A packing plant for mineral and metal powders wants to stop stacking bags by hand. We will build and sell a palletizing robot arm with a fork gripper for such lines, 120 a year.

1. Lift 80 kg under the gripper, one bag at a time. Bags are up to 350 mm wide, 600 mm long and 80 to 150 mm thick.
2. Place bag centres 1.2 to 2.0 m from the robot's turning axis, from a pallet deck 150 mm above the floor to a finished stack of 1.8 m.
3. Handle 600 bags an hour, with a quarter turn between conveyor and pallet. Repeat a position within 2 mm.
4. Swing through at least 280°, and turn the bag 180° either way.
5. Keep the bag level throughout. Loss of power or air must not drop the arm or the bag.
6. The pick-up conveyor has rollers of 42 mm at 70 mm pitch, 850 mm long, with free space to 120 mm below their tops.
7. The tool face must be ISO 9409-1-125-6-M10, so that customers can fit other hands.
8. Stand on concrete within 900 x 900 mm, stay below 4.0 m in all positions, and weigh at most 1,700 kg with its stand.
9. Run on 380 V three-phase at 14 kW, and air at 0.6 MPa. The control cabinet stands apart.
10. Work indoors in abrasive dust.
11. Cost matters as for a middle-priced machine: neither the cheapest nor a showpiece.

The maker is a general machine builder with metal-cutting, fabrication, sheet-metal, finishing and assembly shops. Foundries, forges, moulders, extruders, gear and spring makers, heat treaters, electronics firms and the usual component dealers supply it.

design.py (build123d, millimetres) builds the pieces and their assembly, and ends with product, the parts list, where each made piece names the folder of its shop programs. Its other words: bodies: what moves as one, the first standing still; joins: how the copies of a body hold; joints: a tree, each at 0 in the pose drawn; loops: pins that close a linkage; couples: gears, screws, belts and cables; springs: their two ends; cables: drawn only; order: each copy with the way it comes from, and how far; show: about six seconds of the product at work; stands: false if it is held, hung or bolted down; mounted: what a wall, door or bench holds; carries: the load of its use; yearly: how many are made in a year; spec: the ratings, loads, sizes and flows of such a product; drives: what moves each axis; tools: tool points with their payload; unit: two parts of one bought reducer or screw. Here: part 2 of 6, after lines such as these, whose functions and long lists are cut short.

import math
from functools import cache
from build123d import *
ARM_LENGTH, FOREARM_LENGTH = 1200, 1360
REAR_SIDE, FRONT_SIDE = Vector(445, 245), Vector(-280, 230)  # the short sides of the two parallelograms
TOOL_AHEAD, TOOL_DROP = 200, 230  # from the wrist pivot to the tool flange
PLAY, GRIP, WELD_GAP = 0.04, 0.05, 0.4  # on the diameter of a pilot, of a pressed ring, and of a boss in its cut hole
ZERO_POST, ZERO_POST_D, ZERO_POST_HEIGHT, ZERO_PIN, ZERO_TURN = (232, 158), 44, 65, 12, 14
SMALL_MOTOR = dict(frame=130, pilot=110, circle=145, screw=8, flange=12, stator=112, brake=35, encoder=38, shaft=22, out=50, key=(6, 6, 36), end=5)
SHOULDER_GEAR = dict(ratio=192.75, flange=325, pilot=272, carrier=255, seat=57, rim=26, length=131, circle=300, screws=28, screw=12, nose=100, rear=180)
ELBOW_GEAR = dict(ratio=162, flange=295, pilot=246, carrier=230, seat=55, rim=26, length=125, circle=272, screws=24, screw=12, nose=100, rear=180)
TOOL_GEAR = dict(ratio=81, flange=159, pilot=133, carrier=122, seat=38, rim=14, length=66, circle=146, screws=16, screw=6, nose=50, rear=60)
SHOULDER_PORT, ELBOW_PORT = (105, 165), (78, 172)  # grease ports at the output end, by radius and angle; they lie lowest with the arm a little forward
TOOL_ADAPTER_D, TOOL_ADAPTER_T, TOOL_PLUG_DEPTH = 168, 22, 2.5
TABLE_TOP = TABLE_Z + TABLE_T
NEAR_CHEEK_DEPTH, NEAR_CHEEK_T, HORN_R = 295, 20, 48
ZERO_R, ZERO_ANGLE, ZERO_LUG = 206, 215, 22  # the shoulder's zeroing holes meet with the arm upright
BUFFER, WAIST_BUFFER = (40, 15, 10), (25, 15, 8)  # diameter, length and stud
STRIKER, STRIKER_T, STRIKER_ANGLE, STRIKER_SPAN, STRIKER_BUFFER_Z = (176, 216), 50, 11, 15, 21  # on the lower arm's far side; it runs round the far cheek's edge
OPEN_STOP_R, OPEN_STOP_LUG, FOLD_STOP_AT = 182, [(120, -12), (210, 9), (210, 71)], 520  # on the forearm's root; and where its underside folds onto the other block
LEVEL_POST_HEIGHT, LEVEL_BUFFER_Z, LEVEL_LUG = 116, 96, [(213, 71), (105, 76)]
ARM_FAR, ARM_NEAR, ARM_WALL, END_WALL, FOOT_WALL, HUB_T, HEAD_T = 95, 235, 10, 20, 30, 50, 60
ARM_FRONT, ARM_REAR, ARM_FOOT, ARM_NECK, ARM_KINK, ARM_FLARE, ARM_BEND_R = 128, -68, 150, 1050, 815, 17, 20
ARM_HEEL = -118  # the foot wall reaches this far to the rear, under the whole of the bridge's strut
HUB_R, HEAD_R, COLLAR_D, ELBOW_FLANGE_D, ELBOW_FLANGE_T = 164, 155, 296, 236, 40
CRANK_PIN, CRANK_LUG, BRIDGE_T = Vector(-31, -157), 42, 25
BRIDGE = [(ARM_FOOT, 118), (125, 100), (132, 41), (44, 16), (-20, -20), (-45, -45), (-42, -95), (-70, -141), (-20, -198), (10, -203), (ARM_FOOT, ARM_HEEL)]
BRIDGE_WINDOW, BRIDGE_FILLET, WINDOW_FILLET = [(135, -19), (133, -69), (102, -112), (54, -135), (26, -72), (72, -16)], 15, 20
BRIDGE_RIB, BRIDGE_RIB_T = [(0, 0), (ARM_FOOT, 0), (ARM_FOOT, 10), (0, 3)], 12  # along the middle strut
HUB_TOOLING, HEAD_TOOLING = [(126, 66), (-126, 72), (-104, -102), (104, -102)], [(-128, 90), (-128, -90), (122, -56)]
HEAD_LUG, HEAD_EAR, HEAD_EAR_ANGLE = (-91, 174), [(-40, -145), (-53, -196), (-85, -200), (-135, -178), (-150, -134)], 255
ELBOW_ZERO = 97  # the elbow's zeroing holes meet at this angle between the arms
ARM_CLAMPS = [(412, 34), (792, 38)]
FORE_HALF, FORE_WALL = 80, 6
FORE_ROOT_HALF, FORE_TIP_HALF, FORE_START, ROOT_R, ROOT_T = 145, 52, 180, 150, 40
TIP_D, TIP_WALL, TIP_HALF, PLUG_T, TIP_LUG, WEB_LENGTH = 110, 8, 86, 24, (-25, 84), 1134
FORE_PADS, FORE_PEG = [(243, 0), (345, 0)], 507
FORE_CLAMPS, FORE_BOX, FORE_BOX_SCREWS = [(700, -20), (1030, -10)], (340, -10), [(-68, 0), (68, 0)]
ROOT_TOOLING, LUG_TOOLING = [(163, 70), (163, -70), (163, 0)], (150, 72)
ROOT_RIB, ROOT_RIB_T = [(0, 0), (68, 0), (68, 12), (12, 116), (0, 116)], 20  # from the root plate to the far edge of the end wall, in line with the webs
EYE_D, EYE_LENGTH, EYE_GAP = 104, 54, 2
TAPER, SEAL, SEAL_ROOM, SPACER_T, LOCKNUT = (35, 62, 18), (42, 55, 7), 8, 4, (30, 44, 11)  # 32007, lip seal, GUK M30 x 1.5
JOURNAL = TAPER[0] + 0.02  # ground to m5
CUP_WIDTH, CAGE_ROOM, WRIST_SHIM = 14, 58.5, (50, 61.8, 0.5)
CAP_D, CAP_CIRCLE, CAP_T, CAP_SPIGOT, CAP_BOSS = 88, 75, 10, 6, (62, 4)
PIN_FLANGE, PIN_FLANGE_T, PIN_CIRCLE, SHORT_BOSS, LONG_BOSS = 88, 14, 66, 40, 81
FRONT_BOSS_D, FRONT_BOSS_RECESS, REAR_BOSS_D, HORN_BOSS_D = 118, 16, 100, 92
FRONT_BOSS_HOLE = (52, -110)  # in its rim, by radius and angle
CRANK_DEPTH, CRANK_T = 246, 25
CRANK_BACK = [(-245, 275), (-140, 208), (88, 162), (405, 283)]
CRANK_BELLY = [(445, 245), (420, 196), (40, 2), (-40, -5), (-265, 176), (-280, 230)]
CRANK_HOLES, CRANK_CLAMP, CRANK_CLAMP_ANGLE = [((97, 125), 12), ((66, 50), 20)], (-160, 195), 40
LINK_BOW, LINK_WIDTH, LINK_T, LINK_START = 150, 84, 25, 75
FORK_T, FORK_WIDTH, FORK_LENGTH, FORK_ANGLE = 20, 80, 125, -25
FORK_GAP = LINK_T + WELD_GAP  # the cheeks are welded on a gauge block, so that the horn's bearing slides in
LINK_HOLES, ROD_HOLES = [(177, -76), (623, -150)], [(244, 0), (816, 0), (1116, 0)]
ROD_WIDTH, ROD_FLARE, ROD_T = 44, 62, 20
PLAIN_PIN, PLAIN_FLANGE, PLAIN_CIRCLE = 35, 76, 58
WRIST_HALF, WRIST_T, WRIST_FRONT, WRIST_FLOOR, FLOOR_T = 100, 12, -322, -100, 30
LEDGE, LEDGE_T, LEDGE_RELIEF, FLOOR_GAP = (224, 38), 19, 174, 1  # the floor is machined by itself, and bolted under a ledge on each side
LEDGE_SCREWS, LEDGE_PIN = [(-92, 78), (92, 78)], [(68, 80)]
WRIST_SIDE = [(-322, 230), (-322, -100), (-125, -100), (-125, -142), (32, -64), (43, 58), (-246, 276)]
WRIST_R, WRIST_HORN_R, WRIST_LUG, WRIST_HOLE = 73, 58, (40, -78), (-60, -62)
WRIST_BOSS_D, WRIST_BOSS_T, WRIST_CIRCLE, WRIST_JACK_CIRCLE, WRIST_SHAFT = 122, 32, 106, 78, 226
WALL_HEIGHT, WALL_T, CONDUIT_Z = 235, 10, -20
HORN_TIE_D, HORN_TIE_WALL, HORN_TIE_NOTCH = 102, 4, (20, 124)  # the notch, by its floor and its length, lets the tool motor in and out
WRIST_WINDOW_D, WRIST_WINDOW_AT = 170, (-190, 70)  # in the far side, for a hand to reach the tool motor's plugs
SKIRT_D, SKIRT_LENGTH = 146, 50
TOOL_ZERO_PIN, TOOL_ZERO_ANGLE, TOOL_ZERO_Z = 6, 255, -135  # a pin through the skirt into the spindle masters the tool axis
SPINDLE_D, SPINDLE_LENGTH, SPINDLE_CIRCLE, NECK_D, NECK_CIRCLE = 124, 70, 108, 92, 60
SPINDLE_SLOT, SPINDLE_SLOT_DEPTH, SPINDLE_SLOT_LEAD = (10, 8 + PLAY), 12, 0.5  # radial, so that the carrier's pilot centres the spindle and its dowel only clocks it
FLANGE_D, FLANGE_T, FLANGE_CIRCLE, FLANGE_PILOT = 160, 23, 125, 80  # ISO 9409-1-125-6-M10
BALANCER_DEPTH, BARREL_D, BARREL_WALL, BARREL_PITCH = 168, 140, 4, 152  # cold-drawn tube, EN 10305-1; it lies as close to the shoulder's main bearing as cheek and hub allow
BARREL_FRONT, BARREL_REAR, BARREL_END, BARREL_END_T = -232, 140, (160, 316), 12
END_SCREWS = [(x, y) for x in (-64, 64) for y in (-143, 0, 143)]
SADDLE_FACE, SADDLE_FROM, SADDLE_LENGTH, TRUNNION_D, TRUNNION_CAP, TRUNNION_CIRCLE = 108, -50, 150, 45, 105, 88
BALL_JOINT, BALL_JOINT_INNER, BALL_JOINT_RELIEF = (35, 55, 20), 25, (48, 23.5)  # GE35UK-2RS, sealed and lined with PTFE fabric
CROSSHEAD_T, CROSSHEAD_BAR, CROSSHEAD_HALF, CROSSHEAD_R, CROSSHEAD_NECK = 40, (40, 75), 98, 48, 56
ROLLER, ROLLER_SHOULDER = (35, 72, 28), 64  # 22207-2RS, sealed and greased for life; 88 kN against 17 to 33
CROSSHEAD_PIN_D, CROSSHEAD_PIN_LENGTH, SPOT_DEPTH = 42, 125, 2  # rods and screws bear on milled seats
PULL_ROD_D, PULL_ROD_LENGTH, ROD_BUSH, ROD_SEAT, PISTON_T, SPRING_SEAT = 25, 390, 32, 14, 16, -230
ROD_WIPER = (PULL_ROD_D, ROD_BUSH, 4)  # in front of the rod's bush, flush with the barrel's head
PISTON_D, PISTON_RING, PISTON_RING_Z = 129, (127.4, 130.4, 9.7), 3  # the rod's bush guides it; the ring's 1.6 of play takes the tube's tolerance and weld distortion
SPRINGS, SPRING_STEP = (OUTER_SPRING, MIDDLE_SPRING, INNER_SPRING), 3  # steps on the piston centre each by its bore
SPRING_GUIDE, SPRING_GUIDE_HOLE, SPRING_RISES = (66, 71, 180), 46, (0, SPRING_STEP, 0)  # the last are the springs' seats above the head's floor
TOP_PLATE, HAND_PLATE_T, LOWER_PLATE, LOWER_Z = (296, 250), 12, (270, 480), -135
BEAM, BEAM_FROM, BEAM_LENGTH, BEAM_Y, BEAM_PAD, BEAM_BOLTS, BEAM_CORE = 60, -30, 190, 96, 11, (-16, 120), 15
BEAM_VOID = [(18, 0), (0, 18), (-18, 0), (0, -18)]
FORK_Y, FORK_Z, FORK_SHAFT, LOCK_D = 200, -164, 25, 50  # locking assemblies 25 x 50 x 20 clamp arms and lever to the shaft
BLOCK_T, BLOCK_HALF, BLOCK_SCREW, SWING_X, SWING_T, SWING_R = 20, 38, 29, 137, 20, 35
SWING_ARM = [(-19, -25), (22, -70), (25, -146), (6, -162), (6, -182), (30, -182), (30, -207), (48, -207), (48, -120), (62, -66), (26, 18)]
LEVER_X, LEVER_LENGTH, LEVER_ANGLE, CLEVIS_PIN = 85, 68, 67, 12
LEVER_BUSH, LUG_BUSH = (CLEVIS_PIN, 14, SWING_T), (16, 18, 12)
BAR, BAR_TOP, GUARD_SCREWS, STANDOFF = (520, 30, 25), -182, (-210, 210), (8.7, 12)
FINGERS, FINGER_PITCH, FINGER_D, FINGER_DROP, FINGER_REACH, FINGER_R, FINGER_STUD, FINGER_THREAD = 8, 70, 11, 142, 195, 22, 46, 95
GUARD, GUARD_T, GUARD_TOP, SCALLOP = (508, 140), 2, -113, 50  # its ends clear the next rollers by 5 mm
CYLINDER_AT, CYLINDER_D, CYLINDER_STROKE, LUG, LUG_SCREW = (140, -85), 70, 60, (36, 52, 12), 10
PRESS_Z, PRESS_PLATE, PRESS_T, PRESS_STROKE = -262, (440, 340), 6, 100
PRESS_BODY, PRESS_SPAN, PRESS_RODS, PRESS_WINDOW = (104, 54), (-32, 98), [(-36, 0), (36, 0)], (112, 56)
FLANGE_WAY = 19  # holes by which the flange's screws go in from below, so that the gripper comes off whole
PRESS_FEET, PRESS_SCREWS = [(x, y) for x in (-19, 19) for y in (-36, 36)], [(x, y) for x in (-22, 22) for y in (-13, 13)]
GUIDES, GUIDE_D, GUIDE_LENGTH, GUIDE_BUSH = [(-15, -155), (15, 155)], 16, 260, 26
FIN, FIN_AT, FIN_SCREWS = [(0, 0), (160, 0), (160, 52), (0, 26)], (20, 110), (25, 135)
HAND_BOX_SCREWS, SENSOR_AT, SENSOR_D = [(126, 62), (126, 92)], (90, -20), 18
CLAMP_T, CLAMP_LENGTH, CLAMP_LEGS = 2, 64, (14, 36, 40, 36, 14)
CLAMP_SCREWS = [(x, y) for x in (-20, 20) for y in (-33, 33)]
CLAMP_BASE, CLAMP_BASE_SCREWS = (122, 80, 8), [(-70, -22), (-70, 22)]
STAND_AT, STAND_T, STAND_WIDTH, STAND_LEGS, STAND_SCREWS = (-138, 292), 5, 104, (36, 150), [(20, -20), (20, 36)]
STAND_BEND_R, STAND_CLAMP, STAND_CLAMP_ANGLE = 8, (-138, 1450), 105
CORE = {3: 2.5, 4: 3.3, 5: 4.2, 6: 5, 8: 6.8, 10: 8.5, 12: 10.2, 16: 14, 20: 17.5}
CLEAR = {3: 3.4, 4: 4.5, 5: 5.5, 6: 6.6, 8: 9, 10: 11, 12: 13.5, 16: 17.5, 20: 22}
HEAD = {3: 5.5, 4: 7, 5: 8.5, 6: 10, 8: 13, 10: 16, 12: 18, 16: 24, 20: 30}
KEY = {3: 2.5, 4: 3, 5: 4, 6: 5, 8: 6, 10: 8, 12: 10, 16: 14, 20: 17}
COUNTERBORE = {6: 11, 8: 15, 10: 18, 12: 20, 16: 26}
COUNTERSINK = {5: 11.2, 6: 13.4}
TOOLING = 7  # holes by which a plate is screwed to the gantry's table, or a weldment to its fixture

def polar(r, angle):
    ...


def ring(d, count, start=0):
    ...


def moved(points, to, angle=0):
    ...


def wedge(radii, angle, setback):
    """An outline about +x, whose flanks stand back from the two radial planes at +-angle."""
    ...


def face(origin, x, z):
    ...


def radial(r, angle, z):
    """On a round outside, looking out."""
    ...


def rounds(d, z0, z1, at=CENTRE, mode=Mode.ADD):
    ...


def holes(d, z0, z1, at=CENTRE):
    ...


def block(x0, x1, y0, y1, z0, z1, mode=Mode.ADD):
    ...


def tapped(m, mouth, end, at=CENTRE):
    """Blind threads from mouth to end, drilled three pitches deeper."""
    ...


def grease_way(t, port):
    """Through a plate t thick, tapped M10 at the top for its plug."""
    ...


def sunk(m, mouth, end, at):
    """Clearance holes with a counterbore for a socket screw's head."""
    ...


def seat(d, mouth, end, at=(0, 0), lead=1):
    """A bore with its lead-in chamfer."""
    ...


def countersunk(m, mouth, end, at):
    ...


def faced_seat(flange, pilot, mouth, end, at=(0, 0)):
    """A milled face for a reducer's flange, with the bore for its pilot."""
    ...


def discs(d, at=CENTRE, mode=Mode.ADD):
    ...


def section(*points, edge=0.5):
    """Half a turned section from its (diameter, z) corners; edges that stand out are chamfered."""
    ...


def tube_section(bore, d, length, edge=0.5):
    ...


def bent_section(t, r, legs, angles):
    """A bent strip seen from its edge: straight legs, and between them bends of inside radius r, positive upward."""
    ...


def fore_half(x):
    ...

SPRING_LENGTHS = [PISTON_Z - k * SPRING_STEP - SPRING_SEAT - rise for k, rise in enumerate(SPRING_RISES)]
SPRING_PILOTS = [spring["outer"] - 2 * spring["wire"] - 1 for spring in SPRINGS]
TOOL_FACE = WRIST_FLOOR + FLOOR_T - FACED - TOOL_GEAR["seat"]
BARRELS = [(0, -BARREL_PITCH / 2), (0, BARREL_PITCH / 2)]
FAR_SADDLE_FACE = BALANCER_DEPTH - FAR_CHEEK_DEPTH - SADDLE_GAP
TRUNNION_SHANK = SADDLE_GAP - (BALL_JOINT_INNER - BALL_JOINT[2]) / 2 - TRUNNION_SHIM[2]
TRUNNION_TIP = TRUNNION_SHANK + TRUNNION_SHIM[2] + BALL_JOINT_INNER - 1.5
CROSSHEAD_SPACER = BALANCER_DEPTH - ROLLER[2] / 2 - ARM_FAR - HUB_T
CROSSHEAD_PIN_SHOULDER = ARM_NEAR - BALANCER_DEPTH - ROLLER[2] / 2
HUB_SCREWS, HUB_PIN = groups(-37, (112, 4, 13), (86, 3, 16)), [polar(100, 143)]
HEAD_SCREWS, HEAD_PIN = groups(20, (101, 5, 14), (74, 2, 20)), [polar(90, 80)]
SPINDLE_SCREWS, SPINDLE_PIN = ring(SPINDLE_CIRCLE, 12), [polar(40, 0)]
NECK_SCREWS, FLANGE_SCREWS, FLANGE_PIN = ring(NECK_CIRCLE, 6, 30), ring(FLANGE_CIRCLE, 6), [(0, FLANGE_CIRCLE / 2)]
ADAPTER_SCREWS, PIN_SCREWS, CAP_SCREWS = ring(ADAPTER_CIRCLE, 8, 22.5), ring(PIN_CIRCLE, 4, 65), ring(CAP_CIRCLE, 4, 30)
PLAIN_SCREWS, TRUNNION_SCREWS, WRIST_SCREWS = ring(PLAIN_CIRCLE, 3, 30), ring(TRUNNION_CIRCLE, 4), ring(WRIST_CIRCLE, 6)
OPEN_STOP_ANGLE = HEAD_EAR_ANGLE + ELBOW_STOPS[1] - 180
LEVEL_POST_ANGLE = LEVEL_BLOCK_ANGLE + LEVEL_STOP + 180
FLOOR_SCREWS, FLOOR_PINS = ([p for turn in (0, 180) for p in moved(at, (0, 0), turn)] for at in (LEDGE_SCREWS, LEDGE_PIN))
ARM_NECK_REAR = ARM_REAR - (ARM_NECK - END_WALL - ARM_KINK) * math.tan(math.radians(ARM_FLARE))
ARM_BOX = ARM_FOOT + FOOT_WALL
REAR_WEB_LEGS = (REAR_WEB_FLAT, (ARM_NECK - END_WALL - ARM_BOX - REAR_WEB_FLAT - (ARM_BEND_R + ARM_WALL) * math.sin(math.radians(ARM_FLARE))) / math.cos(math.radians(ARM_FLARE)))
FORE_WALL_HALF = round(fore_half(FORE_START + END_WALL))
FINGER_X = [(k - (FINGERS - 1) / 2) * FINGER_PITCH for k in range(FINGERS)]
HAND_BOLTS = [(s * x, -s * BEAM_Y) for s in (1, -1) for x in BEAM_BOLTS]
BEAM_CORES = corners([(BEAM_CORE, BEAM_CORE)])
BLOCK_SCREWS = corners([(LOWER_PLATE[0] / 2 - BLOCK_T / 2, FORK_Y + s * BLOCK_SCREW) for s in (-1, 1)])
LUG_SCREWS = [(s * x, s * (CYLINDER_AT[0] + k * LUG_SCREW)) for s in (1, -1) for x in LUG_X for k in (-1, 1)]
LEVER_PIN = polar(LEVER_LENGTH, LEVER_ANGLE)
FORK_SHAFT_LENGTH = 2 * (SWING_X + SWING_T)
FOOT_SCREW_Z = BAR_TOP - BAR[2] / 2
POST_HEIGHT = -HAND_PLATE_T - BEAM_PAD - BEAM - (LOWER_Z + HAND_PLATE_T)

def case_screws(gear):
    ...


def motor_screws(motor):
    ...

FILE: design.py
def make_tool_adapter():
    cup, pilot, t = TOOL_GEAR["length"] - TOOL_GEAR["seat"] - TOOL_GEAR["rim"], SMALL_MOTOR["pilot"], TOOL_ADAPTER_T
    with BuildPart() as adapter:
        revolve(section((TOOL_GEAR["pilot"], cup), (TOOL_ADAPTER_D, cup), (TOOL_ADAPTER_D, -t), (pilot, -t), (pilot, 6 - t), (50, 6 - t), (50, 14 - t), (42, 14 - t), (42, -3), (TOOL_GEAR["pilot"], -3)), Axis.Z)
        sunk(6, -t, cup, case_screws(TOOL_GEAR))
        tapped(8, -t, 16 - t, motor_screws(SMALL_MOTOR))
        with Locations(radial(TOOL_ADAPTER_D / 2, 90, -TOOL_PLUG_DEPTH)):  # grease comes out here, toward the rear, when it is pumped in through the spindle
            holes(10, 0, -14)
            holes(CORE[10], 0, -21)
            with Locations((0, 0, -21 - 1.25)):
                Cone(0, CORE[10] / 2, 2.5, mode=Mode.SUBTRACT)  # the drill's point
    return adapter.part


# ================================================================ Lower arm
def make_arm_side():
    with BuildPart() as side:
        with BuildSketch():
            Polygon((ARM_BOX, ARM_FRONT), (ARM_BOX, ARM_REAR), (ARM_KINK, ARM_REAR), (ARM_NECK - END_WALL, ARM_NECK_REAR), (ARM_NECK - END_WALL, ARM_FRONT), align=None)
        extrude(amount=ARM_WALL)
        holes(8, 0, ARM_WALL, [p for at in ARM_CLAMPS for p in moved(CLAMP_BASE_SCREWS, at)])
    return side.part


def make_arm_front_web():
    half = (ARM_NEAR - ARM_FAR) / 2 - ARM_WALL
    with BuildPart() as web:
        block(ARM_BOX, ARM_NECK - END_WALL, -half, half, 0, ARM_WALL)
    return web.part


def make_arm_rear_web():
    with BuildPart() as web:
        extrude(bent_section(ARM_WALL, ARM_BEND_R, REAR_WEB_LEGS, [ARM_FLARE]), (ARM_NEAR - ARM_FAR) / 2 - ARM_WALL, both=True)
    return web.part


def make_arm_foot_wall():
    with BuildPart() as wall:
        block(ARM_HEEL, ARM_FRONT, ARM_FAR, ARM_NEAR, 0, FOOT_WALL)
    return wall.part


def make_arm_neck_wall():
    with BuildPart() as wall:
        block(round(ARM_NECK_REAR), ARM_FRONT, ARM_FAR, ARM_NEAR, 0, END_WALL)
    return wall.part


def make_hub():
    lug = polar(ZERO_R, ZERO_ANGLE - 90)
    with BuildPart() as hub:
        with BuildSketch():
            Circle(HUB_R)
            Polygon((ARM_FOOT, ARM_FRONT), (59, 152), (0, 0), (92, -132), (ARM_FOOT, ARM_HEEL), align=None)
            with Locations((ARM_FOOT + HUB_R / 2, 0)):
                Rectangle(HUB_R, 2 * HUB_R, mode=Mode.SUBTRACT)
            discs(2 * CRANK_LUG, [CRANK_PIN])
            with Locations(polar(0.8 * ZERO_R, ZERO_ANGLE - 90)):
                SlotCenterToCenter(0.4 * ZERO_R, 2 * ZERO_LUG, rotation=ZERO_ANGLE - 90)
        extrude(amount=HUB_T)
        faced_seat(SHOULDER_GEAR["carrier"], SHOULDER_GEAR["nose"], 0, HUB_T)
        seat(PLAIN_PIN, 0, HUB_T, tuple(CRANK_PIN)[:2])
        sunk(12, HUB_T, 0, HUB_SCREWS)
        holes(12, 0, HUB_T, HUB_PIN)
        grease_way(HUB_T, SHOULDER_PORT)
        holes(20, 0, HUB_T, [lug])
        holes(TOOLING, 0, HUB_T, HUB_TOOLING)
    return hub.part


def striker_faces():
    return [Rot(0, 0, way * STRIKER_SPAN) * face((sum(STRIKER) / 2, -way * BUFFER[1], STRIKER_BUFFER_Z), (1, 0, 0), (0, way, 0)) for way in (-1, 1)]


def make_striker():
    with BuildPart() as striker:
        with BuildSketch():
            Polygon(*wedge(STRIKER, STRIKER_SPAN, BUFFER[1]), align=None)
        extrude(amount=STRIKER_T)
        with Locations(*striker_faces()):
            tapped(BUFFER[2], 0, -14)
    return striker.part


def make_bridge():
    """Carries the near end of the balancer's pin. Its pull reverses in the struts at every stroke, so their corners are rounded and their ends welded through."""
    with BuildPart() as bridge:
        with BuildSketch() as side:
            Polygon(*BRIDGE, align=None)
            fillet([side.vertices().sort_by_distance(corner)[0] for corner in (BRIDGE[2], BRIDGE[6])], BRIDGE_FILLET)
            Circle(50)
            discs(2 * CRANK_LUG + 6, [CRANK_PIN])
            with BuildSketch(mode=Mode.SUBTRACT) as window:
                Polygon(*BRIDGE_WINDOW, align=None)
                fillet(window.vertices(), WINDOW_FILLET)
        extrude(amount=BRIDGE_T)
        seat(CROSSHEAD_PIN_D, BRIDGE_T, 0, tuple(CRANK_PIN)[:2])
        holes(6, 0, BRIDGE_T, moved(PLAIN_SCREWS, CRANK_PIN))
    return bridge.part


def make_bridge_rib():
    with BuildPart() as rib:
        with BuildSketch():
            Polygon(*BRIDGE_RIB, align=None)
        extrude(amount=BRIDGE_RIB_T)
    return rib.part


def make_head():
    neck = ARM_NECK - ARM_LENGTH
    with BuildPart() as head:
        with BuildSketch():
            Circle(HEAD_R)
            Polygon((neck, ARM_FRONT), (-20, HEAD_R - 2), (0, 0), *HEAD_EAR, align=None)
            with Locations((HEAD_LUG[0] * 0.85, HEAD_LUG[1] * 0.85)):
                SlotCenterToCenter(0.3 * math.hypot(*HEAD_LUG), 2 * ZERO_LUG, rotation=math.degrees(math.atan2(HEAD_LUG[1], HEAD_LUG[0])))
            with Locations((neck - 50, 0)):
                Rectangle(100, 600, mode=Mode.SUBTRACT)
        extrude(amount=HEAD_T)
        faced_seat(ELBOW_GEAR["carrier"], ELBOW_GEAR["nose"], 0, HEAD_T)
        holes(CLEAR[12], 0, HEAD_T, HEAD_SCREWS)
        holes(12, 0, HEAD_T, HEAD_PIN)
        holes(20, 0, HEAD_T, [HEAD_LUG])
        holes(TOOLING, 0, HEAD_T, HEAD_TOOLING)
        holes(CORE[10], 0, HEAD_T, [polar(*ELBOW_PORT)])
        with Locations(radial(HEAD_R, 0, HEAD_T / 2)):  # for the eye bolt by which the lower arm hangs upright
            tapped(16, 0, -28)
    return head.part


def make_head_collar():
    with BuildPart() as collar:
        rounds(COLLAR_D, 0, ELBOW_FLANGE_T)
        holes(ELBOW_FLANGE_D + 6, 0, ELBOW_FLANGE_T)
    return collar.part


def make_elbow_flange():
    """The bright flange under the elbow's screws; it carries the bell crank's pin."""
    spigot, bore = ELBOW_GEAR["nose"] - PLAY, SEAL[0]
    with BuildPart() as flange:
        revolve(section((bore, 0), (PIN_FLANGE + 2, 0), (PIN_FLANGE + 2, -6), (spigot, -6), (spigot, 0), (ELBOW_FLANGE_D, 0), (ELBOW_FLANGE_D, ELBOW_FLANGE_T), (80, ELBOW_FLANGE_T), (80, LONG_BOSS), (bore, LONG_BOSS), edge=1), Axis.Z)
        sunk(12, ELBOW_FLANGE_T, 0, HEAD_SCREWS)
        grease_way(ELBOW_FLANGE_T, ELBOW_PORT)
        tapped(8, 0, 18, PIN_SCREWS)
    return flange.part


# ================================================================ Forearm
def make_forearm_side(far=False):
    start, end, tip = FORE_START + END_WALL, FOREARM_LENGTH - 24, (FOREARM_LENGTH, 0)
    with BuildPart() as side:
        with BuildSketch():
            Polygon((start, -fore_half(start)), (end, -fore_half(end)), (end, fore_half(end)), (start, fore_half(start)), align=None)
            Polygon(*moved([(-62, 45), (-12, 45), (-9, 84), (-40, 90)], tip), align=None)  # the wrist's zeroing lug
            discs(32, moved([TIP_LUG], tip))
            discs(TIP_D + WELD_GAP, [tip], Mode.SUBTRACT)
        extrude(amount=FORE_WALL)
        holes(ZERO_PIN, 0, FORE_WALL, moved([TIP_LUG], tip))
        if far:
            holes(5, 0, FORE_WALL, [p for at in FORE_CLAMPS for p in moved(CLAMP_SCREWS, at)] + moved(FORE_BOX_SCREWS, FORE_BOX))
        else:
            holes(12, 0, FORE_WALL, FORE_PADS)
    return side.part


def make_forearm_far_side():
    return make_forearm_side(far=True)


def make_forearm_web():
    with BuildPart() as web:
        block(0, WEB_LENGTH, FORE_WALL - FORE_HALF, FORE_HALF - FORE_WALL, 0, FORE_WALL)
    return web.part


def make_forearm_wall():
    with BuildPart() as wall:
        block(-FORE_WALL_HALF, FORE_WALL_HALF, -FORE_HALF, FORE_HALF, 0, END_WALL)
        with Locations(face((-FORE_WALL_HALF, 0, END_WALL / 2), (0, 1, 0), (-1, 0, 0))):  # for an eye bolt, about over the centre of forearm, reducer and motor
            tapped(12, 0, -22)
    return wall.part


def make_forearm_root():
    half = fore_half(FORE_START)
    with BuildPart() as root:
        with BuildSketch():
            Circle(ROOT_R)
            Polygon((10, ROOT_R - 1), (10, 1 - ROOT_R), (FORE_START, -half), (FORE_START, half), align=None)
            Polygon(*moved(OPEN_STOP_LUG, (0, 0), OPEN_STOP_ANGLE), *moved(LEVEL_LUG, (0, 0), LEVEL_POST_ANGLE), align=None)  # one lug for both stops
        extrude(amount=ROOT_T)
        faced_seat(ELBOW_GEAR["flange"], ELBOW_GEAR["pilot"], 0, ROOT_T)
        tapped(12, 0, 28, case_screws(ELBOW_GEAR))
        holes(20, ROOT_T, ROOT_T / 2, moved([HEAD_LUG], (0, 0), ELBOW_ZERO - 180))  # for the zeroing pin
        holes(TOOLING, 0, ROOT_T, ROOT_TOOLING + moved([LUG_TOOLING], (0, 0), OPEN_STOP_ANGLE))
    return root.part


def make_root_rib():
    with BuildPart() as rib:
        with BuildSketch():
            Polygon(*ROOT_RIB, align=None)
        extrude(amount=ROOT_RIB_T)
    return rib.part


def make_tip_tube():
    with BuildPart() as tube:
        rounds(TIP_D, PLUG_T - TIP_HALF, TIP_HALF - PLUG_T)
        holes(TIP_D - 2 * TIP_WALL, -TIP_HALF, TIP_HALF)
    return tube.part


def make_tip_plug():
    spigot = TIP_D - 2 * TIP_WALL - WELD_GAP
    with BuildPart() as plug:
        revolve(section((TAPER[0], -8), (spigot, -8), (spigot, 0), (TIP_D, 0), (TIP_D, PLUG_T), (TAPER[0], PLUG_T), edge=1), Axis.Z)
        with Locations(face((0, 0, PLUG_T / 2), (0, 1, 0), (1, 0, 0))):
            holes(10, 0, TIP_D / 2)
    return plug.part


def make_forearm_pad():
    with BuildPart() as pad:
        rounds(36, 0, 8)
        holes(10, 0, 8)
    return pad.part


def make_cable_peg():
    with BuildPart() as peg:
        rounds(18, 0, 32)
    return peg.part


# ================================================================ Levelling links
def make_crank_plate():
    with BuildPart() as crank:
        with BuildSketch():
            with BuildLine():
                ThreePointArc(*CRANK_BACK[1:])
                Polyline(CRANK_BACK[-1], *CRANK_BELLY, *CRANK_BACK[:2])
            make_face()
            with Locations(CRANK_CLAMP):
                Rectangle(CLAMP_LENGTH, CLAMP_BASE[1], rotation=CRANK_CLAMP_ANGLE)
            for d, at in ((EYE_D, (0, 0)), (REAR_BOSS_D, REAR_SIDE), (FRONT_BOSS_D, FRONT_SIDE)):
                discs(d + WELD_GAP, [at], Mode.SUBTRACT)
        extrude(amount=CRANK_T)
        for at, d in CRANK_HOLES:
            holes(d, 0, CRANK_T, [at])
        tapped(5, CRANK_T, CRANK_T - 12, moved(CLAMP_SCREWS, CRANK_CLAMP, CRANK_CLAMP_ANGLE))
    return crank.part


def make_link_bar():
    with BuildPart() as link:
        with BuildSketch():
            SlotArc(Edge.make_three_point_arc((0, 0), (ARM_LENGTH / 2, -LINK_BOW), (ARM_LENGTH, 0)), LINK_WIDTH)
            Rectangle(2 * LINK_START, 200, rotation=FORK_ANGLE, mode=Mode.SUBTRACT)
            discs(EYE_D + WELD_GAP, [(ARM_LENGTH, 0)], Mode.SUBTRACT)
        extrude(amount=LINK_T)
        holes(10, 0, LINK_T, LINK_HOLES)
    return link.part


def make_fork_cheek():
    with BuildPart() as cheek:
        with BuildSketch():
            Circle(HORN_R)
            with Locations((FORK_LENGTH / 2, 0)):
                Rectangle(FORK_LENGTH, FORK_WIDTH - 8)
        extrude(amount=FORK_T)
        seat(PLAIN_PIN, FORK_T, 0)
        holes(6, 0, FORK_T, PLAIN_SCREWS)
    return cheek.part


def make_rod_bar():
    upper = [(30, ROD_FLARE / 2), (110, ROD_WIDTH / 2), (FOREARM_LENGTH - 110, ROD_WIDTH / 2), (FOREARM_LENGTH - 30, ROD_FLARE / 2)]
    with BuildPart() as rod:
        with BuildSketch() as side:
            Polygon(*upper, *[(x, -y) for x, y in upper[::-1]], align=None)
            fillet([v for v in side.vertices() if abs(v.Y) < ROD_FLARE / 2 - 1], 200)
            discs(EYE_D + WELD_GAP, [(0, 0), (FOREARM_LENGTH, 0)], Mode.SUBTRACT)
        extrude(amount=ROD_T)
        holes(10, 0, ROD_T, ROD_HOLES)
    return rod.part


def make_eye():
    """Holds a lip seal and two tapered roller bearings back to back, which take the links' offset; z runs from the seal to the cap."""
    shoulder = SEAL_ROOM + TAPER[2] - CUP_WIDTH
    with BuildPart() as eye:
        revolve(section((SEAL[1], 0), (EYE_D, 0), (EYE_D, EYE_LENGTH), (TAPER[1], EYE_LENGTH), (TAPER[1], shoulder), (CAGE_ROOM, shoulder), (CAGE_ROOM, SEAL_ROOM), (SEAL[1], SEAL_ROOM), edge=1), Axis.Z)
        tapped(6, EYE_LENGTH, EYE_LENGTH - 13, CAP_SCREWS)
    return eye.part


def make_pivot_cap():
    """Clamps both cups and their spacer against the eye's shoulder."""
    spigot, reach, boss, top = TAPER[1] - 2 * PLAY, CAP_SPIGOT + TAPER[2] - CUP_WIDTH, CAP_BOSS[0], CAP_T + CAP_BOSS[1]
    with BuildPart() as cap:
        revolve(section((0, 8), (52, 8), (52, -5), (CAGE_ROOM, -5), (CAGE_ROOM, -reach), (spigot, -reach), (spigot, 0), (CAP_D, 0), (CAP_D, CAP_T), (boss, CAP_T), (boss, top), (0, top), edge=0.3), Axis.Z)
        holes(CLEAR[6], 0, CAP_T, CAP_SCREWS)
    return cap.part


def pin_stations(boss):
    """Along a pivot pin from its flange: the bearings' shoulder, the thread's relief, the thread's start and the tip."""
    shoulder = boss + EYE_GAP + SEAL_ROOM
    nut = shoulder + 2 * TAPER[2] + SPACER_T
    return shoulder, nut - 3.5, nut - 0.5, nut + LOCKNUT[2] + 2


def make_short_pin(boss=SHORT_BOSS):
    shoulder, relief, thread, tip = pin_stations(boss)
    shank = SEAL[0] - PLAY
    with BuildPart() as pin:
        revolve(section((0, -PIN_FLANGE_T), (PIN_FLANGE, -PIN_FLANGE_T), (PIN_FLANGE, 0), (shank, 0), (shank, shoulder), (JOURNAL, shoulder), (JOURNAL, relief), (27.7, relief), (27.7, thread), (LOCKNUT[0], thread), (LOCKNUT[0], tip), (0, tip), edge=0.6), Axis.Z)
        sunk(8, -PIN_FLANGE_T, 0, PIN_SCREWS)
        holes(5, -PIN_FLANGE_T, 5 - PIN_FLANGE_T)
    return pin.part


def make_long_pin():
    return make_short_pin(LONG_BOSS)


def make_bearing_spacer():  # between the cups, faced to suit each eye; the locknut sets the preload
    with BuildPart() as spacer:
        revolve(tube_section(53, TAPER[1] - 0.2, SPACER_T, 0.3), Axis.Z)
    return spacer.part


def make_rear_boss(d=REAR_BOSS_D, length=SHORT_BOSS):
    """A boss that holds a pivot pin; the pin's flange lies on z = 0."""
    with BuildPart() as boss:
        revolve(tube_section(SEAL[0], d, length, 1), Axis.Z)
        tapped(8, 0, 18, PIN_SCREWS)
    return boss.part


def make_horn_boss():
    return make_rear_boss(HORN_BOSS_D, LONG_BOSS)

def make_front_boss():
    with BuildPart() as boss:
        revolve(section((SEAL[0], 0), (PIN_FLANGE + 2, 0), (PIN_FLANGE + 2, -FRONT_BOSS_RECESS), (FRONT_BOSS_D, -FRONT_BOSS_RECESS), (FRONT_BOSS_D, SHORT_BOSS), (SEAL[0], SHORT_BOSS), edge=1), Axis.Z)
        tapped(8, 0, 18, PIN_SCREWS)
        holes(5, -FRONT_BOSS_RECESS, 0, [polar(*FRONT_BOSS_HOLE)])
    return boss.part


def make_fork_pin():
    """Pressed through the near cheek and the spherical bearing's inner ring, whose groove its nipple feeds."""
    length, ring_end, middle = 2 * FORK_T + FORK_GAP, FORK_T + FORK_GAP, FORK_T + FORK_GAP / 2
    with BuildPart() as pin:
        revolve(section((0, -length), (PLAIN_PIN - PLAY, -length), (PLAIN_PIN - PLAY, -ring_end - 1), (JOURNAL, -ring_end), (JOURNAL, 0), (PLAIN_FLANGE, 0), (PLAIN_FLANGE, 6), (0, 6), edge=1), Axis.Z)
        holes(CLEAR[6], 0, 6, PLAIN_SCREWS)
        holes(6, 6, -2)
        holes(CORE[6], -2, -middle - 5)
        with Locations(radial(JOURNAL / 2, 0, -middle)):
            holes(3, 0, -JOURNAL / 2)
    return pin.part


def make_crosshead_pin():
    """Its shoulder nips the roller bearing's inner ring and the spacer against the hub; the journal is ground."""
    length, shoulder, shank, journal = CROSSHEAD_PIN_LENGTH, CROSSHEAD_PIN_SHOULDER, CROSSHEAD_PIN_D - PLAY, PLAIN_PIN - PLAY
    with BuildPart() as pin:
        revolve(section((0, -length), (journal, -length), (journal, -shoulder), (shank, -shoulder), (shank, 0), (PLAIN_FLANGE, 0), (PLAIN_FLANGE, 6), (0, 6), edge=0.6), Axis.Z)
        holes(CLEAR[6], 0, 6, PLAIN_SCREWS)
    return pin.part


def make_crosshead_spacer():  # faced to suit each lower arm
    with BuildPart() as spacer:
        revolve(tube_section(PLAIN_PIN + 0.1, CROSSHEAD_PIN_D, CROSSHEAD_SPACER), Axis.Z)
    return spacer.part


# ================================================================ Wrist
def make_wrist_side(far=False):
    with BuildPart() as side:
        with BuildSketch() as plan:
            Polygon(*WRIST_SIDE, align=None)
            fillet([v for v in plan.vertices() if v.X < -100 and v.Y < -90], 6)
            Circle(WRIST_R)
            discs(2 * WRIST_HORN_R, [FRONT_SIDE])
            with Locations((WRIST_LUG[0] * 0.8, WRIST_LUG[1] * 0.8)):
                SlotCenterToCenter(0.4 * math.hypot(*WRIST_LUG), 34, rotation=math.degrees(math.atan2(WRIST_LUG[1], WRIST_LUG[0])))
        extrude(amount=WRIST_T)
        holes(WRIST_BOSS_D + WELD_GAP, 0, WRIST_T)
        holes(HORN_BOSS_D + WELD_GAP, 0, WRIST_T, [tuple(FRONT_SIDE)[:2]])
        holes(ZERO_PIN, 0, WRIST_T, [WRIST_LUG, WRIST_HOLE])
        if far:
            holes(WRIST_WINDOW_D, 0, WRIST_T, [WRIST_WINDOW_AT])
    return side.part


def make_wrist_far_side():
    return make_wrist_side(far=True)


def make_horn_tie():
    """Welded between the sides behind the horn's boss, so that the rod's offset pull bends this tube and not the near plate."""
    floor, length = HORN_TIE_NOTCH
    with BuildPart() as tie:
        rounds(HORN_TIE_D, -WRIST_HALF, WRIST_HALF)
        holes(HORN_TIE_D - 2 * HORN_TIE_WALL, -WRIST_HALF, WRIST_HALF)
        block(floor, HORN_TIE_D, -HORN_TIE_D, HORN_TIE_D, -length / 2, length / 2, Mode.SUBTRACT)
    return tie.part


def make_wrist_floor():
    with BuildPart() as floor:
        block(WRIST_FRONT + TOOL_AHEAD, LEDGE[0] / 2, FLOOR_GAP - WRIST_HALF, WRIST_HALF - FLOOR_GAP, 0, FLOOR_T)
        faced_seat(TOOL_GEAR["flange"], TOOL_GEAR["pilot"], FLOOR_T, 0)
        tapped(6, FLOOR_T, FLOOR_T - 17, case_screws(TOOL_GEAR))
        sunk(10, 0, FLOOR_T, FLOOR_SCREWS)
        holes(8, 0, FLOOR_T, FLOOR_PINS)
    return floor.part


def make_wrist_ledge():  # its face at the top of z looks down, and is milled from below after welding
    long, wide = LEDGE
    with BuildPart() as ledge:
        block(-long / 2, long / 2, WRIST_HALF - wide, WRIST_HALF, 0, LEDGE_T)
        holes(LEDGE_RELIEF, 0, LEDGE_T)
        holes(10, 0, LEDGE_T, LEDGE_SCREWS)
        holes(8, 0, LEDGE_T, [(-x, y) for x, y in LEDGE_PIN])
    return ledge.part


def make_wrist_wall():
    with BuildPart() as wall:
        block(-WRIST_HALF, WRIST_HALF, FLOOR_GAP, WALL_HEIGHT, 0, WALL_T)
        holes(20, 0, WALL_T, [(-72, CONDUIT_Z - WRIST_FLOOR - FLOOR_T)])
    return wall.part


def make_wrist_skirt():
    with BuildPart() as skirt:
        rounds(SKIRT_D, 0, SKIRT_LENGTH)
        holes(SKIRT_D - 12, 0, SKIRT_LENGTH)
        with Locations(radial(SKIRT_D / 2, TOOL_ZERO_ANGLE, WRIST_FLOOR - TOOL_ZERO_Z)):
            holes(TOOL_ZERO_PIN, 0, -8)
    return skirt.part


def make_wrist_boss():
    with BuildPart() as boss:
        revolve(section((SEAL[1], 0), (WRIST_BOSS_D, 0), (WRIST_BOSS_D, WRIST_BOSS_T), (TAPER[1], WRIST_BOSS_T), (TAPER[1], SEAL_ROOM), (SEAL[1], SEAL_ROOM), edge=1), Axis.Z)
        tapped(6, WRIST_BOSS_T, WRIST_BOSS_T - 13, WRIST_SCREWS)
    return boss.part


def make_wrist_cap():
    """Shims between its spigot and the cup set the wrist bearings' preload."""
    spigot, reach = TAPER[1] - 2 * PLAY, CAP_SPIGOT - WRIST_SHIM[2]
    with BuildPart() as cap:
        revolve(section((0, -3), (52, -3), (52, -reach), (spigot, -reach), (spigot, 0), (WRIST_BOSS_D, 0), (WRIST_BOSS_D, CAP_T), (0, CAP_T)), Axis.Z)
        holes(CLEAR[6], 0, CAP_T, WRIST_SCREWS)
        holes(6, 0, CAP_T, ring(WRIST_JACK_CIRCLE, 3))  # jacking threads, shut by short screws
    return cap.part


def make_wrist_shaft():
    with BuildPart() as shaft:
        rounds(TAPER[0], -WRIST_SHAFT / 2, WRIST_SHAFT / 2)
    return shaft.part


def make_seal_sleeve():
    with BuildPart() as sleeve:
        revolve(tube_section(TAPER[0] + 0.1, SEAL[0], EYE_GAP + SEAL_ROOM), Axis.Z)
    return sleeve.part


def make_spindle():
    """Bolted to the tool reducer's carrier on z = 0; it reaches down through the skirt along +z."""
    with BuildPart() as spindle:
        revolve(section((TOOL_GEAR["nose"], 0), (SPINDLE_D, 0), (SPINDLE_D, SPINDLE_LENGTH), (40, SPINDLE_LENGTH), (40, 9), (TOOL_GEAR["nose"], 9), edge=1), Axis.Z)
        holes(CLEAR[8], 0, SPINDLE_LENGTH, SPINDLE_SCREWS)
        with BuildSketch():
            with Locations(*SPINDLE_PIN):
                SlotOverall(*SPINDLE_SLOT)
        extrude(amount=SPINDLE_SLOT_DEPTH, mode=Mode.SUBTRACT)
        chamfer(spindle.edges(Select.LAST).group_by(Axis.Z)[0], SPINDLE_SLOT_LEAD)
        with Locations(radial(SPINDLE_D / 2, TOOL_ZERO_ANGLE, TOOL_FACE - TOOL_ZERO_Z)):
            holes(TOOL_ZERO_PIN, 0, -10)
        tapped(10, SPINDLE_LENGTH, SPINDLE_LENGTH - 22, NECK_SCREWS)
    return spindle.part


def make_tool_flange():
    """ISO 9409-1-125-6-M10; the tool face lies on z = 0 and looks along +z."""
    length = TOOL_DROP + TOOL_FACE - SPINDLE_LENGTH
    with BuildPart() as flange:
        revolve(section((24, -8), (FLANGE_PILOT, -8), (FLANGE_PILOT, 0), (FLANGE_D, 0), (FLANGE_D, -FLANGE_T), (NECK_D, -FLANGE_T), (NECK_D, -length), (40 - PLAY, -length), (40 - PLAY, -length - 6), (24, -length - 6), edge=1), Axis.Z)
        sunk(10, -8, -length, NECK_SCREWS)
        holes(10, 0, -FLANGE_T, FLANGE_SCREWS + FLANGE_PIN)
    return flange.part


# ================================================================ Balancer
def make_barrel():
    with BuildPart() as barrel:
        rounds(BARREL_D, BARREL_FRONT, BARREL_REAR)
        holes(BARREL_D - 2 * BARREL_WALL, BARREL_FRONT, BARREL_REAR)
    return barrel.part


def spring_steps(z, way):
    """The corners of a seat for the three springs, from the outer one's on z inward to the inner one's pilot."""
    return [(pilot, z + way * (k + rise) * SPRING_STEP) for k, pilot in enumerate(SPRING_PILOTS) for rise in (0, 1)]


def make_barrel_head():
    """The outer spring stands on its floor, the middle one on a step, and the spring guide in a recess."""
    spigot, floor, recess = BARREL_D - 2 * BARREL_WALL - WELD_GAP, SPRING_SEAT - BARREL_FRONT, SPRING_GUIDE[1] + 0.2
    seats = [*spring_steps(floor, 1)[:2], (recess, floor + SPRING_STEP), (recess, floor - SPRING_STEP), (ROD_BUSH, floor - SPRING_STEP)]
    with BuildPart() as head:
        revolve(section((ROD_BUSH, -24 - ROD_WIPER[2]), (52, -24 - ROD_WIPER[2]), (52, -10), (BARREL_D - 12, -10), (BARREL_D, -4), (BARREL_D, 0), (spigot, 0), (spigot, floor), *seats, edge=1), Axis.Z)
    return head.part


def make_spring_guide():
    """The inner spring stands in it and holds it down; the middle spring runs outside it."""
    bore, d, length = SPRING_GUIDE
    with BuildPart() as guide:
        revolve(section((SPRING_GUIDE_HOLE, 0), (d, 0), (d, length), (bore, length), (bore, SPRING_STEP), (SPRING_GUIDE_HOLE, SPRING_STEP), edge=0.8), Axis.Z)
    return guide.part


def make_barrel_flange():
    with BuildPart() as flange:
        with BuildSketch():
            RectangleRounded(*BARREL_END, 14)
        extrude(amount=BARREL_END_T)
        holes(BARREL_D + WELD_GAP, 0, BARREL_END_T, BARRELS)
        holes(8, 0, BARREL_END_T, END_SCREWS)
    return flange.part


def make_barrel_cover():
    """Two M12 screws in place of its plugs jack the pistons forward, so that the crosshead's pin goes in and out free of load.
    On the bench its screws are changed one by one for studs with nuts, which let the springs down until the crosshead rests on the barrels' heads."""
    with BuildPart() as cover:
        with BuildSketch():
            RectangleRounded(*BARREL_END, 14)
        extrude(amount=BARREL_END_T)
        holes(CLEAR[8], 0, BARREL_END_T, END_SCREWS)
        holes(12, 0, BARREL_END_T, BARRELS)
    return cover.part


def make_saddle(out=SADDLE_FACE):
    """Welded into the valley between the barrels, one on each side; it takes a trunnion's bearing."""
    with BuildPart() as saddle:
        with BuildSketch():
            with Locations(((out + 35) / 2, 0)):
                Rectangle(out - 35, BARREL_PITCH - 8)
            discs(BARREL_D + WELD_GAP, BARRELS, Mode.SUBTRACT)
        extrude(amount=SADDLE_LENGTH)
        with Locations(face((out, 0, -SADDLE_FROM), (0, 1, 0), (1, 0, 0))):
            seat(BALL_JOINT[1], 0, -BALL_JOINT[2])
            holes(BALL_JOINT_RELIEF[0], 0, -BALL_JOINT_RELIEF[1])
    return saddle.part


def make_far_saddle():
    return make_saddle(FAR_SADDLE_FACE)


def make_trunnion():
    """Its journal is ground, and slides in the bearing's inner ring."""
    shank, tip, journal = TRUNNION_SHANK, TRUNNION_TIP, BALL_JOINT[0] - PLAY
    with BuildPart() as trunnion:
        revolve(section((0, -tip), (journal, -tip), (journal, -shank), (TRUNNION_D - PLAY, -shank), (TRUNNION_D - PLAY, 0), (TRUNNION_CAP, 0), (TRUNNION_CAP, 10), (0, 10), edge=0.6), Axis.Z)
        sunk(6, 10, 0, TRUNNION_SCREWS)
    return trunnion.part


def make_crosshead():
    front, rear = CROSSHEAD_BAR
    with BuildPart() as crosshead:
        with BuildSketch():
            Circle(CROSSHEAD_R)
            Polygon((0, CROSSHEAD_R), (0, -CROSSHEAD_R), (front, -CROSSHEAD_NECK), (front, -CROSSHEAD_HALF), (rear, -CROSSHEAD_HALF), (rear, CROSSHEAD_HALF), (front, CROSSHEAD_HALF), (front, CROSSHEAD_NECK), align=None)
        extrude(amount=CROSSHEAD_T)
        seat(ROLLER[1], CROSSHEAD_T, (CROSSHEAD_T - ROLLER[2]) / 2)
        holes(ROLLER_SHOULDER, 0, CROSSHEAD_T)
        with Locations(face((front, 0, CROSSHEAD_T / 2), (0, 0, -1), (1, 0, 0))):
            holes(CLEAR[16], 0, rear - front, BARRELS)
            holes(COUNTERBORE[16], 0, SPOT_DEPTH, BARRELS)
            holes(PULL_ROD_D + 0.2, rear - front, rear - front - SPOT_DEPTH, BARRELS)
    return crosshead.part


def make_pull_rod():
    """Both ends are ground square."""
    with BuildPart() as rod:
        rounds(PULL_ROD_D, 0, PULL_ROD_LENGTH)
        tapped(16, 0, 30)
        tapped(16, PULL_ROD_LENGTH, PULL_ROD_LENGTH - 30)
    return rod.part


def make_piston():
    (root, _, width), low, socket, nose = PISTON_RING, PISTON_RING_Z, PULL_ROD_D + 0.2, -ROD_SEAT - 12
    with BuildPart() as piston:
        revolve(section((PISTON_D, PISTON_T), (PISTON_D, 0), *spring_steps(0, -1)[:-1], (SPRING_PILOTS[-1], nose), (socket, nose), (socket, -ROD_SEAT), (CLEAR[16], -ROD_SEAT), (CLEAR[16], 0), (COUNTERBORE[16], 0), (COUNTERBORE[16], PISTON_T), edge=1), Axis.Z)
        revolve(section((root, low), (BARREL_D, low), (BARREL_D, low + width), (root, low + width), edge=0), Axis.Z, mode=Mode.SUBTRACT)  # for the guide ring
    return piston.part


def make_outer_spring(k=0):
    spring, length = SPRINGS[k], SPRING_LENGTHS[k]
    with BuildPart() as coil:
        rounds(spring["outer"], 0, length)
        holes(spring["outer"] - 2 * spring["wire"], 0, length)
    return coil.part


def make_middle_spring():
    return make_outer_spring(1)


def make_inner_spring():
    return make_outer_spring(2)


# ================================================================ Cable clamps
def make_cable_clamp():
    with BuildPart() as clamp:
        extrude(bent_section(CLAMP_T, CLAMP_T, CLAMP_LEGS, [90, -90, -90, 90]), CLAMP_LENGTH / 2, both=True)
        holes(CLEAR[5], 0, CLAMP_T, moved(CLAMP_SCREWS, (CLAMP_BASE[1] / 2, 0), 90))
    return clamp.part


def make_clamp_base():
    long, wide, t = CLAMP_BASE
    with BuildPart() as base:
        with BuildSketch():
            with Locations(((CLAMP_LENGTH - long) / 2, 0)):
                RectangleRounded(long, wide, 4)
        extrude(amount=t)
        holes(5, 0, t, CLAMP_SCREWS)
        holes(CLEAR[8], 0, t, CLAMP_BASE_SCREWS)
    return base.part


def make_clamp_stand():
    upright = STAND_LEGS[0] + STAND_BEND_R
    with BuildPart() as stand:
        extrude(bent_section(STAND_T, STAND_BEND_R, STAND_LEGS, [90]), STAND_WIDTH / 2, both=True)
        holes(CLEAR[8], 0, STAND_T, [(a, -b) for a, b in STAND_SCREWS])
        with Locations(face((upright, STAND_AT[0], -TABLE_TOP), (0, -1, 0), (-1, 0, 0))):
            holes(5, 0, -STAND_T, moved(CLAMP_SCREWS, STAND_CLAMP, STAND_CLAMP_ANGLE))
    return stand.part


# ================================================================ Gripper
def make_hand_plate():
    with BuildPart() as plate:
        with BuildSketch() as plan:
            Rectangle(*TOP_PLATE)
            chamfer(plan.vertices(), 18)
        extrude(amount=HAND_PLATE_T)
        holes(CLEAR[10], 0, HAND_PLATE_T, FLANGE_SCREWS + HAND_BOLTS)
        holes(10, 0, HAND_PLATE_T, FLANGE_PIN)
        holes(5, 0, HAND_PLATE_T, HAND_BOX_SCREWS)
        seat(FLANGE_PILOT, HAND_PLATE_T, 0, lead=0.5)
    return plate.part


def make_centring_ring():
    with BuildPart() as centring:
        revolve(section((66, -10), (FLANGE_PILOT + 0.06, -10), (FLANGE_PILOT + 0.06, -2), (FLANGE_PILOT - PLAY, -1), (FLANGE_PILOT - PLAY, 7), (66, 7)), Axis.Z)
    return centring.part


def beam_outline():
    """A 60 x 60 profile with two T-slots on each face."""
    slot = [(-4, 0), (-4, -2), (-7, -2), (-7, -5), (-3, -9), (3, -9), (7, -5), (7, -2), (4, -2), (4, 0)]
    side = [(-BEAM / 2 + 2, BEAM / 2), *moved(slot, (-BEAM_CORE, BEAM / 2)), *moved(slot, (BEAM_CORE, BEAM / 2)), (BEAM / 2 - 2, BEAM / 2)]
    return [p for k in range(4) for p in moved(side, (0, 0), -90 * k)]


def make_beam():
    with BuildPart() as beam:
        with BuildSketch():
            Polygon(*beam_outline(), align=None)
            Polygon(*BEAM_VOID, align=None, mode=Mode.SUBTRACT)
        extrude(amount=BEAM_LENGTH)
        tapped(6, 0, 14, BEAM_CORES)
        tapped(6, BEAM_LENGTH, BEAM_LENGTH - 14, BEAM_CORES)
        with Locations(face((0, BEAM / 2, -BEAM_FROM), (0, 0, 1), (0, 1, 0))):
            holes(CLEAR[10], 0, -BEAM, [(x, 0) for x in BEAM_BOLTS])
    return beam.part


def make_beam_cap():
    with BuildPart() as cap:
        with BuildSketch():
            RectangleRounded(BEAM, BEAM, 4)
        extrude(amount=6)
        holes(CLEAR[6], 0, 6, BEAM_CORES)
        holes(16, 0, 6)
    return cap.part


def make_beam_pad(height=BEAM_PAD):
    with BuildPart() as pad:
        revolve(tube_section(CLEAR[10], 28, height), Axis.Z)
    return pad.part


def make_beam_post():
    return make_beam_pad(POST_HEIGHT)


def make_lower_plate():
    with BuildPart() as plate:
        with BuildSketch():
            RectangleRounded(*LOWER_PLATE, 6)
            RectangleRounded(*PRESS_WINDOW, 6, mode=Mode.SUBTRACT)  # the press's cylinder passes here
            with Locations((LEVER_X, -FORK_Y - 10), (-LEVER_X, FORK_Y + 10)):  # and the levers here
                RectangleRounded(SWING_T + 8, 130, 6, mode=Mode.SUBTRACT)
            discs(FLANGE_WAY, FLANGE_SCREWS, Mode.SUBTRACT)
        extrude(amount=HAND_PLATE_T)
        holes(CLEAR[10], 0, HAND_PLATE_T, HAND_BOLTS)
        holes(CLEAR[8], 0, HAND_PLATE_T, BLOCK_SCREWS)
        holes(CLEAR[6], 0, HAND_PLATE_T, LUG_SCREWS)
        holes(6, 0, HAND_PLATE_T, PRESS_FEET)
        holes(GUIDE_BUSH, 0, HAND_PLATE_T, GUIDES)
    return plate.part


def make_bearing_block():
    top = LOWER_Z - FORK_Z
    with BuildPart() as housing:
        with BuildSketch() as side:
            with Locations((0, (top - 32) / 2)):
                Rectangle(2 * BLOCK_HALF, top + 32)
            chamfer(side.vertices().group_by(Axis.Y)[0], 8)
        extrude(amount=BLOCK_T)
        seat(47, BLOCK_T, BLOCK_T - 12, lead=0.5)  # for a sealed 6005
        holes(40, 0, BLOCK_T)
        with Locations(face((0, top, BLOCK_T / 2), (1, 0, 0), (0, 1, 0))):
            tapped(8, 0, -15, [(-BLOCK_SCREW, 0), (BLOCK_SCREW, 0)])
    return housing.part


def make_fork_shaft():
    """The swing arms are clamped on it against their shims, so they locate it without loading the bearings."""
    with BuildPart() as shaft:
        rounds(FORK_SHAFT, -FORK_SHAFT_LENGTH / 2, FORK_SHAFT_LENGTH / 2)
    return shaft.part


def make_swing_arm():
    with BuildPart() as arm:
        with BuildSketch():
            Polygon(*SWING_ARM, align=None)
            Circle(SWING_R)
            discs(5, [(BAR[1], BAR_TOP)], Mode.SUBTRACT)  # relief for the bar's edge
        extrude(amount=SWING_T)
        seat(LOCK_D, SWING_T, 0, lead=0.5)
        with Locations(face((BAR[1], FOOT_SCREW_Z, SWING_T / 2), (0, 1, 0), (1, 0, 0))):
            holes(CLEAR[10], 0, 18)
    return arm.part


def make_lever():
    with BuildPart() as lever:
        with BuildSketch():
            Circle(SWING_R)
            discs(26, [LEVER_PIN])
            Polygon(*moved([(12, -30), (LEVER_LENGTH + 2, -12.5), (LEVER_LENGTH + 2, 12.5), (12, 30)], (0, 0), LEVER_ANGLE), align=None)
        extrude(amount=SWING_T)
        seat(LOCK_D, SWING_T, 0, lead=0.5)
        holes(LEVER_BUSH[1], 0, SWING_T, [LEVER_PIN])
    return lever.part


def make_finger_bar():
    """x along it, y outward from the side plate, z up from its underside."""
    long, wide, high = BAR
    with BuildPart() as bar:
        block(-long / 2, long / 2, 0, wide, 0, high)
        holes(12.5, 0, high, [(x, wide / 2) for x in FINGER_X])
        with Locations(face((0, wide, high / 2), (1, 0, 0), (0, 1, 0))):
            tapped(10, 0, -20, [(s * (SWING_X + SWING_T / 2), 0) for s in (-1, 1)])
            sunk(6, 0, -wide, [(x, 0) for x in GUARD_SCREWS])
            holes(9, -wide, STANDOFF[1] - wide, [(x, 0) for x in GUARD_SCREWS])  # for the side plate's standoffs
    return bar.part


def make_finger():
    """Cold-drawn rod with a rolled thread; two nuts set its height."""
    with BuildPart() as finger:
        with BuildLine(Plane.XZ):
            FilletPolyline((0, 0), (0, -FINGER_DROP), (FINGER_REACH, -FINGER_DROP), radius=FINGER_R)
        with BuildSketch():
            Circle(FINGER_D / 2)
        sweep()
        rounds(12, 0, -FINGER_THREAD)
    return finger.part


def make_side_plate():
    long, high = GUARD
    with BuildPart() as plate:
        with BuildSketch():
            with Locations((0, GUARD_TOP - high / 2)):
                RectangleRounded(long, high, 3)
            with Locations(*[(x + FINGER_PITCH / 2, GUARD_TOP - high) for x in FINGER_X[:-1]]):  # scallops clear the conveyor's rollers
                Circle(SCALLOP / 2, mode=Mode.SUBTRACT)
        extrude(amount=GUARD_T)
        holes(STANDOFF[0], 0, GUARD_T, [(x, FOOT_SCREW_Z) for x in GUARD_SCREWS])  # clinched standoffs lie flush toward the bag
    return plate.part


def make_cylinder_lug():
    wide, high, t = LUG
    foot = LOWER_Z + HAND_PLATE_T - CYLINDER_AT[1]
    with BuildPart() as lug:
        with BuildSketch() as side:
            with Locations((0, foot + high / 2)):
                Rectangle(wide, high)
            fillet(side.vertices().group_by(Axis.Y)[-1], 12)
        extrude(amount=t)
        holes(LUG_BUSH[1], 0, t)
        with Locations(face((0, foot, t / 2), (1, 0, 0), (0, -1, 0))):
            tapped(6, 0, -15, [(-LUG_SCREW, 0), (LUG_SCREW, 0)])
    return lug.part


def make_press_plate():
    with BuildPart() as plate:
        with BuildSketch():
            RectangleRounded(*PRESS_PLATE, 20)
            with Locations((-150, 0), (150, -20)):
                RectangleRounded(70, 180, 20, mode=Mode.SUBTRACT)
        extrude(amount=PRESS_T)
        countersunk(6, 0, PRESS_T, PRESS_SCREWS + GUIDES)  # no head stands out toward the bag
        countersunk(5, 0, PRESS_T, [(FIN_AT[0] + x, FIN_AT[1]) for x in FIN_SCREWS])
        holes(FLANGE_WAY, 0, PRESS_T, FLANGE_SCREWS)
        holes(SENSOR_D, 0, PRESS_T, [SENSOR_AT])
    return plate.part


def make_guide_rod():
    with BuildPart() as rod:
        rounds(GUIDE_D, 0, GUIDE_LENGTH)
        tapped(6, 0, 14)
    return rod.part


def make_press_fin():
    """Stiffens the press plate and shields the sensor's lead."""
    with BuildPart() as fin:
        with BuildSketch():
            Polygon(*FIN, align=None)
        extrude(amount=10)
        with Locations(face((0, 0, 5), (1, 0, 0), (0, -1, 0))):
            tapped(5, 0, -13, [(x, 0) for x in FIN_SCREWS])
    return fin.part


# ================================================================ Bought parts
@cache
def screw(m, length):
    """ISO 4762."""
    with BuildPart() as bolt:
        revolve(section((0, -length), (m - 1.2, -length), (m, 0.6 - length), (m, 0), (HEAD[m], 0), (HEAD[m], 0.9 * m), (HEAD[m] - 0.2 * m, m), (0, m), edge=0), Axis.Z)
        with BuildSketch(Plane.XY.offset(m)):
            RegularPolygon(KEY[m] / 2, 6, major_radius=False)
        extrude(amount=-0.55 * m, mode=Mode.SUBTRACT)
    return bolt.part


@cache
def flat_screw(m, length):
    """ISO 10642."""
    with BuildPart() as bolt:
        revolve(section((0, -length), (m - 1.2, -length), (m, 0.6 - length), (m, (m - COUNTERSINK[m]) / 2), (COUNTERSINK[m], 0), (0, 0), edge=0), Axis.Z)
        with BuildSketch():
            RegularPolygon(KEY[m - 1] / 2, 6, major_radius=False)
        extrude(amount=-0.42 * m, mode=Mode.SUBTRACT)
    return bolt.part


@cache
def set_screw(m, length):
    """ISO 4026."""
    with BuildPart() as grub:
        revolve(section((0, -length), (m - 1.2, -length), (m, 0.6 - length), (m, 0), (0, 0), edge=0), Axis.Z)
        with BuildSketch():
            RegularPolygon(m / 4, 6, major_radius=False)
        extrude(amount=-0.39 * m, mode=Mode.SUBTRACT)
    return grub.part


def hexagon(flats, z0, z1):
    with BuildSketch(Plane.XY.offset(z0), mode=Mode.PRIVATE) as six:
        RegularPolygon(flats / 2, 6, major_radius=False)
    extrude(six.sketch, z1 - z0)


@cache
def hex_bolt(length):
    """ISO 4017 M20."""
    with BuildPart() as bolt:
        hexagon(30, 0, 12.5)
        rounds(20, -length, 0)
    return bolt.part


@cache
def nut(m):
    """ISO 4032."""
    flats, height = {12: (18, 10.8), 20: (30, 18)}[m]
    with BuildPart() as hex_nut:
        hexagon(flats, 0, height)
        holes(m, 0, height)
    return hex_nut.part


def make_frame_nut():
    """ISO 7040 M10, with its nylon insert."""
    with BuildPart() as lock_nut:
        hexagon(16, 0, 8.4)
        holes(10, 0, 8.4)
        revolve(section((10, 8.4), (15, 8.4), (12.8, 11.4), (10, 11.4), edge=0), Axis.Z)
    return lock_nut.part


@cache
def sleeve(bore, d, length):
    """A washer, a shim or a plain bush."""
    with BuildPart() as bush:
        revolve(tube_section(bore, d, length, 0.4 * (length > 5)), Axis.Z)
    return bush.part


def wrapped_bush(bore, d, length):
    """Its bore has its size once it is pressed in."""
    return sleeve(bore, d + PLAY, length)


@cache
def dowel(d, length):
    """ISO 2338."""
    with BuildPart() as pin:
        revolve(tube_section(0, d, length, d / 10), Axis.Z)
    return pin.part


@cache
def key(width, height, length):
    """DIN 6885 A; it lies along z and stands up along x."""
    with BuildPart() as feather:
        with BuildSketch(Plane.YZ):
            SlotOverall(length, width, rotation=90)
        extrude(amount=height)
    return feather.part
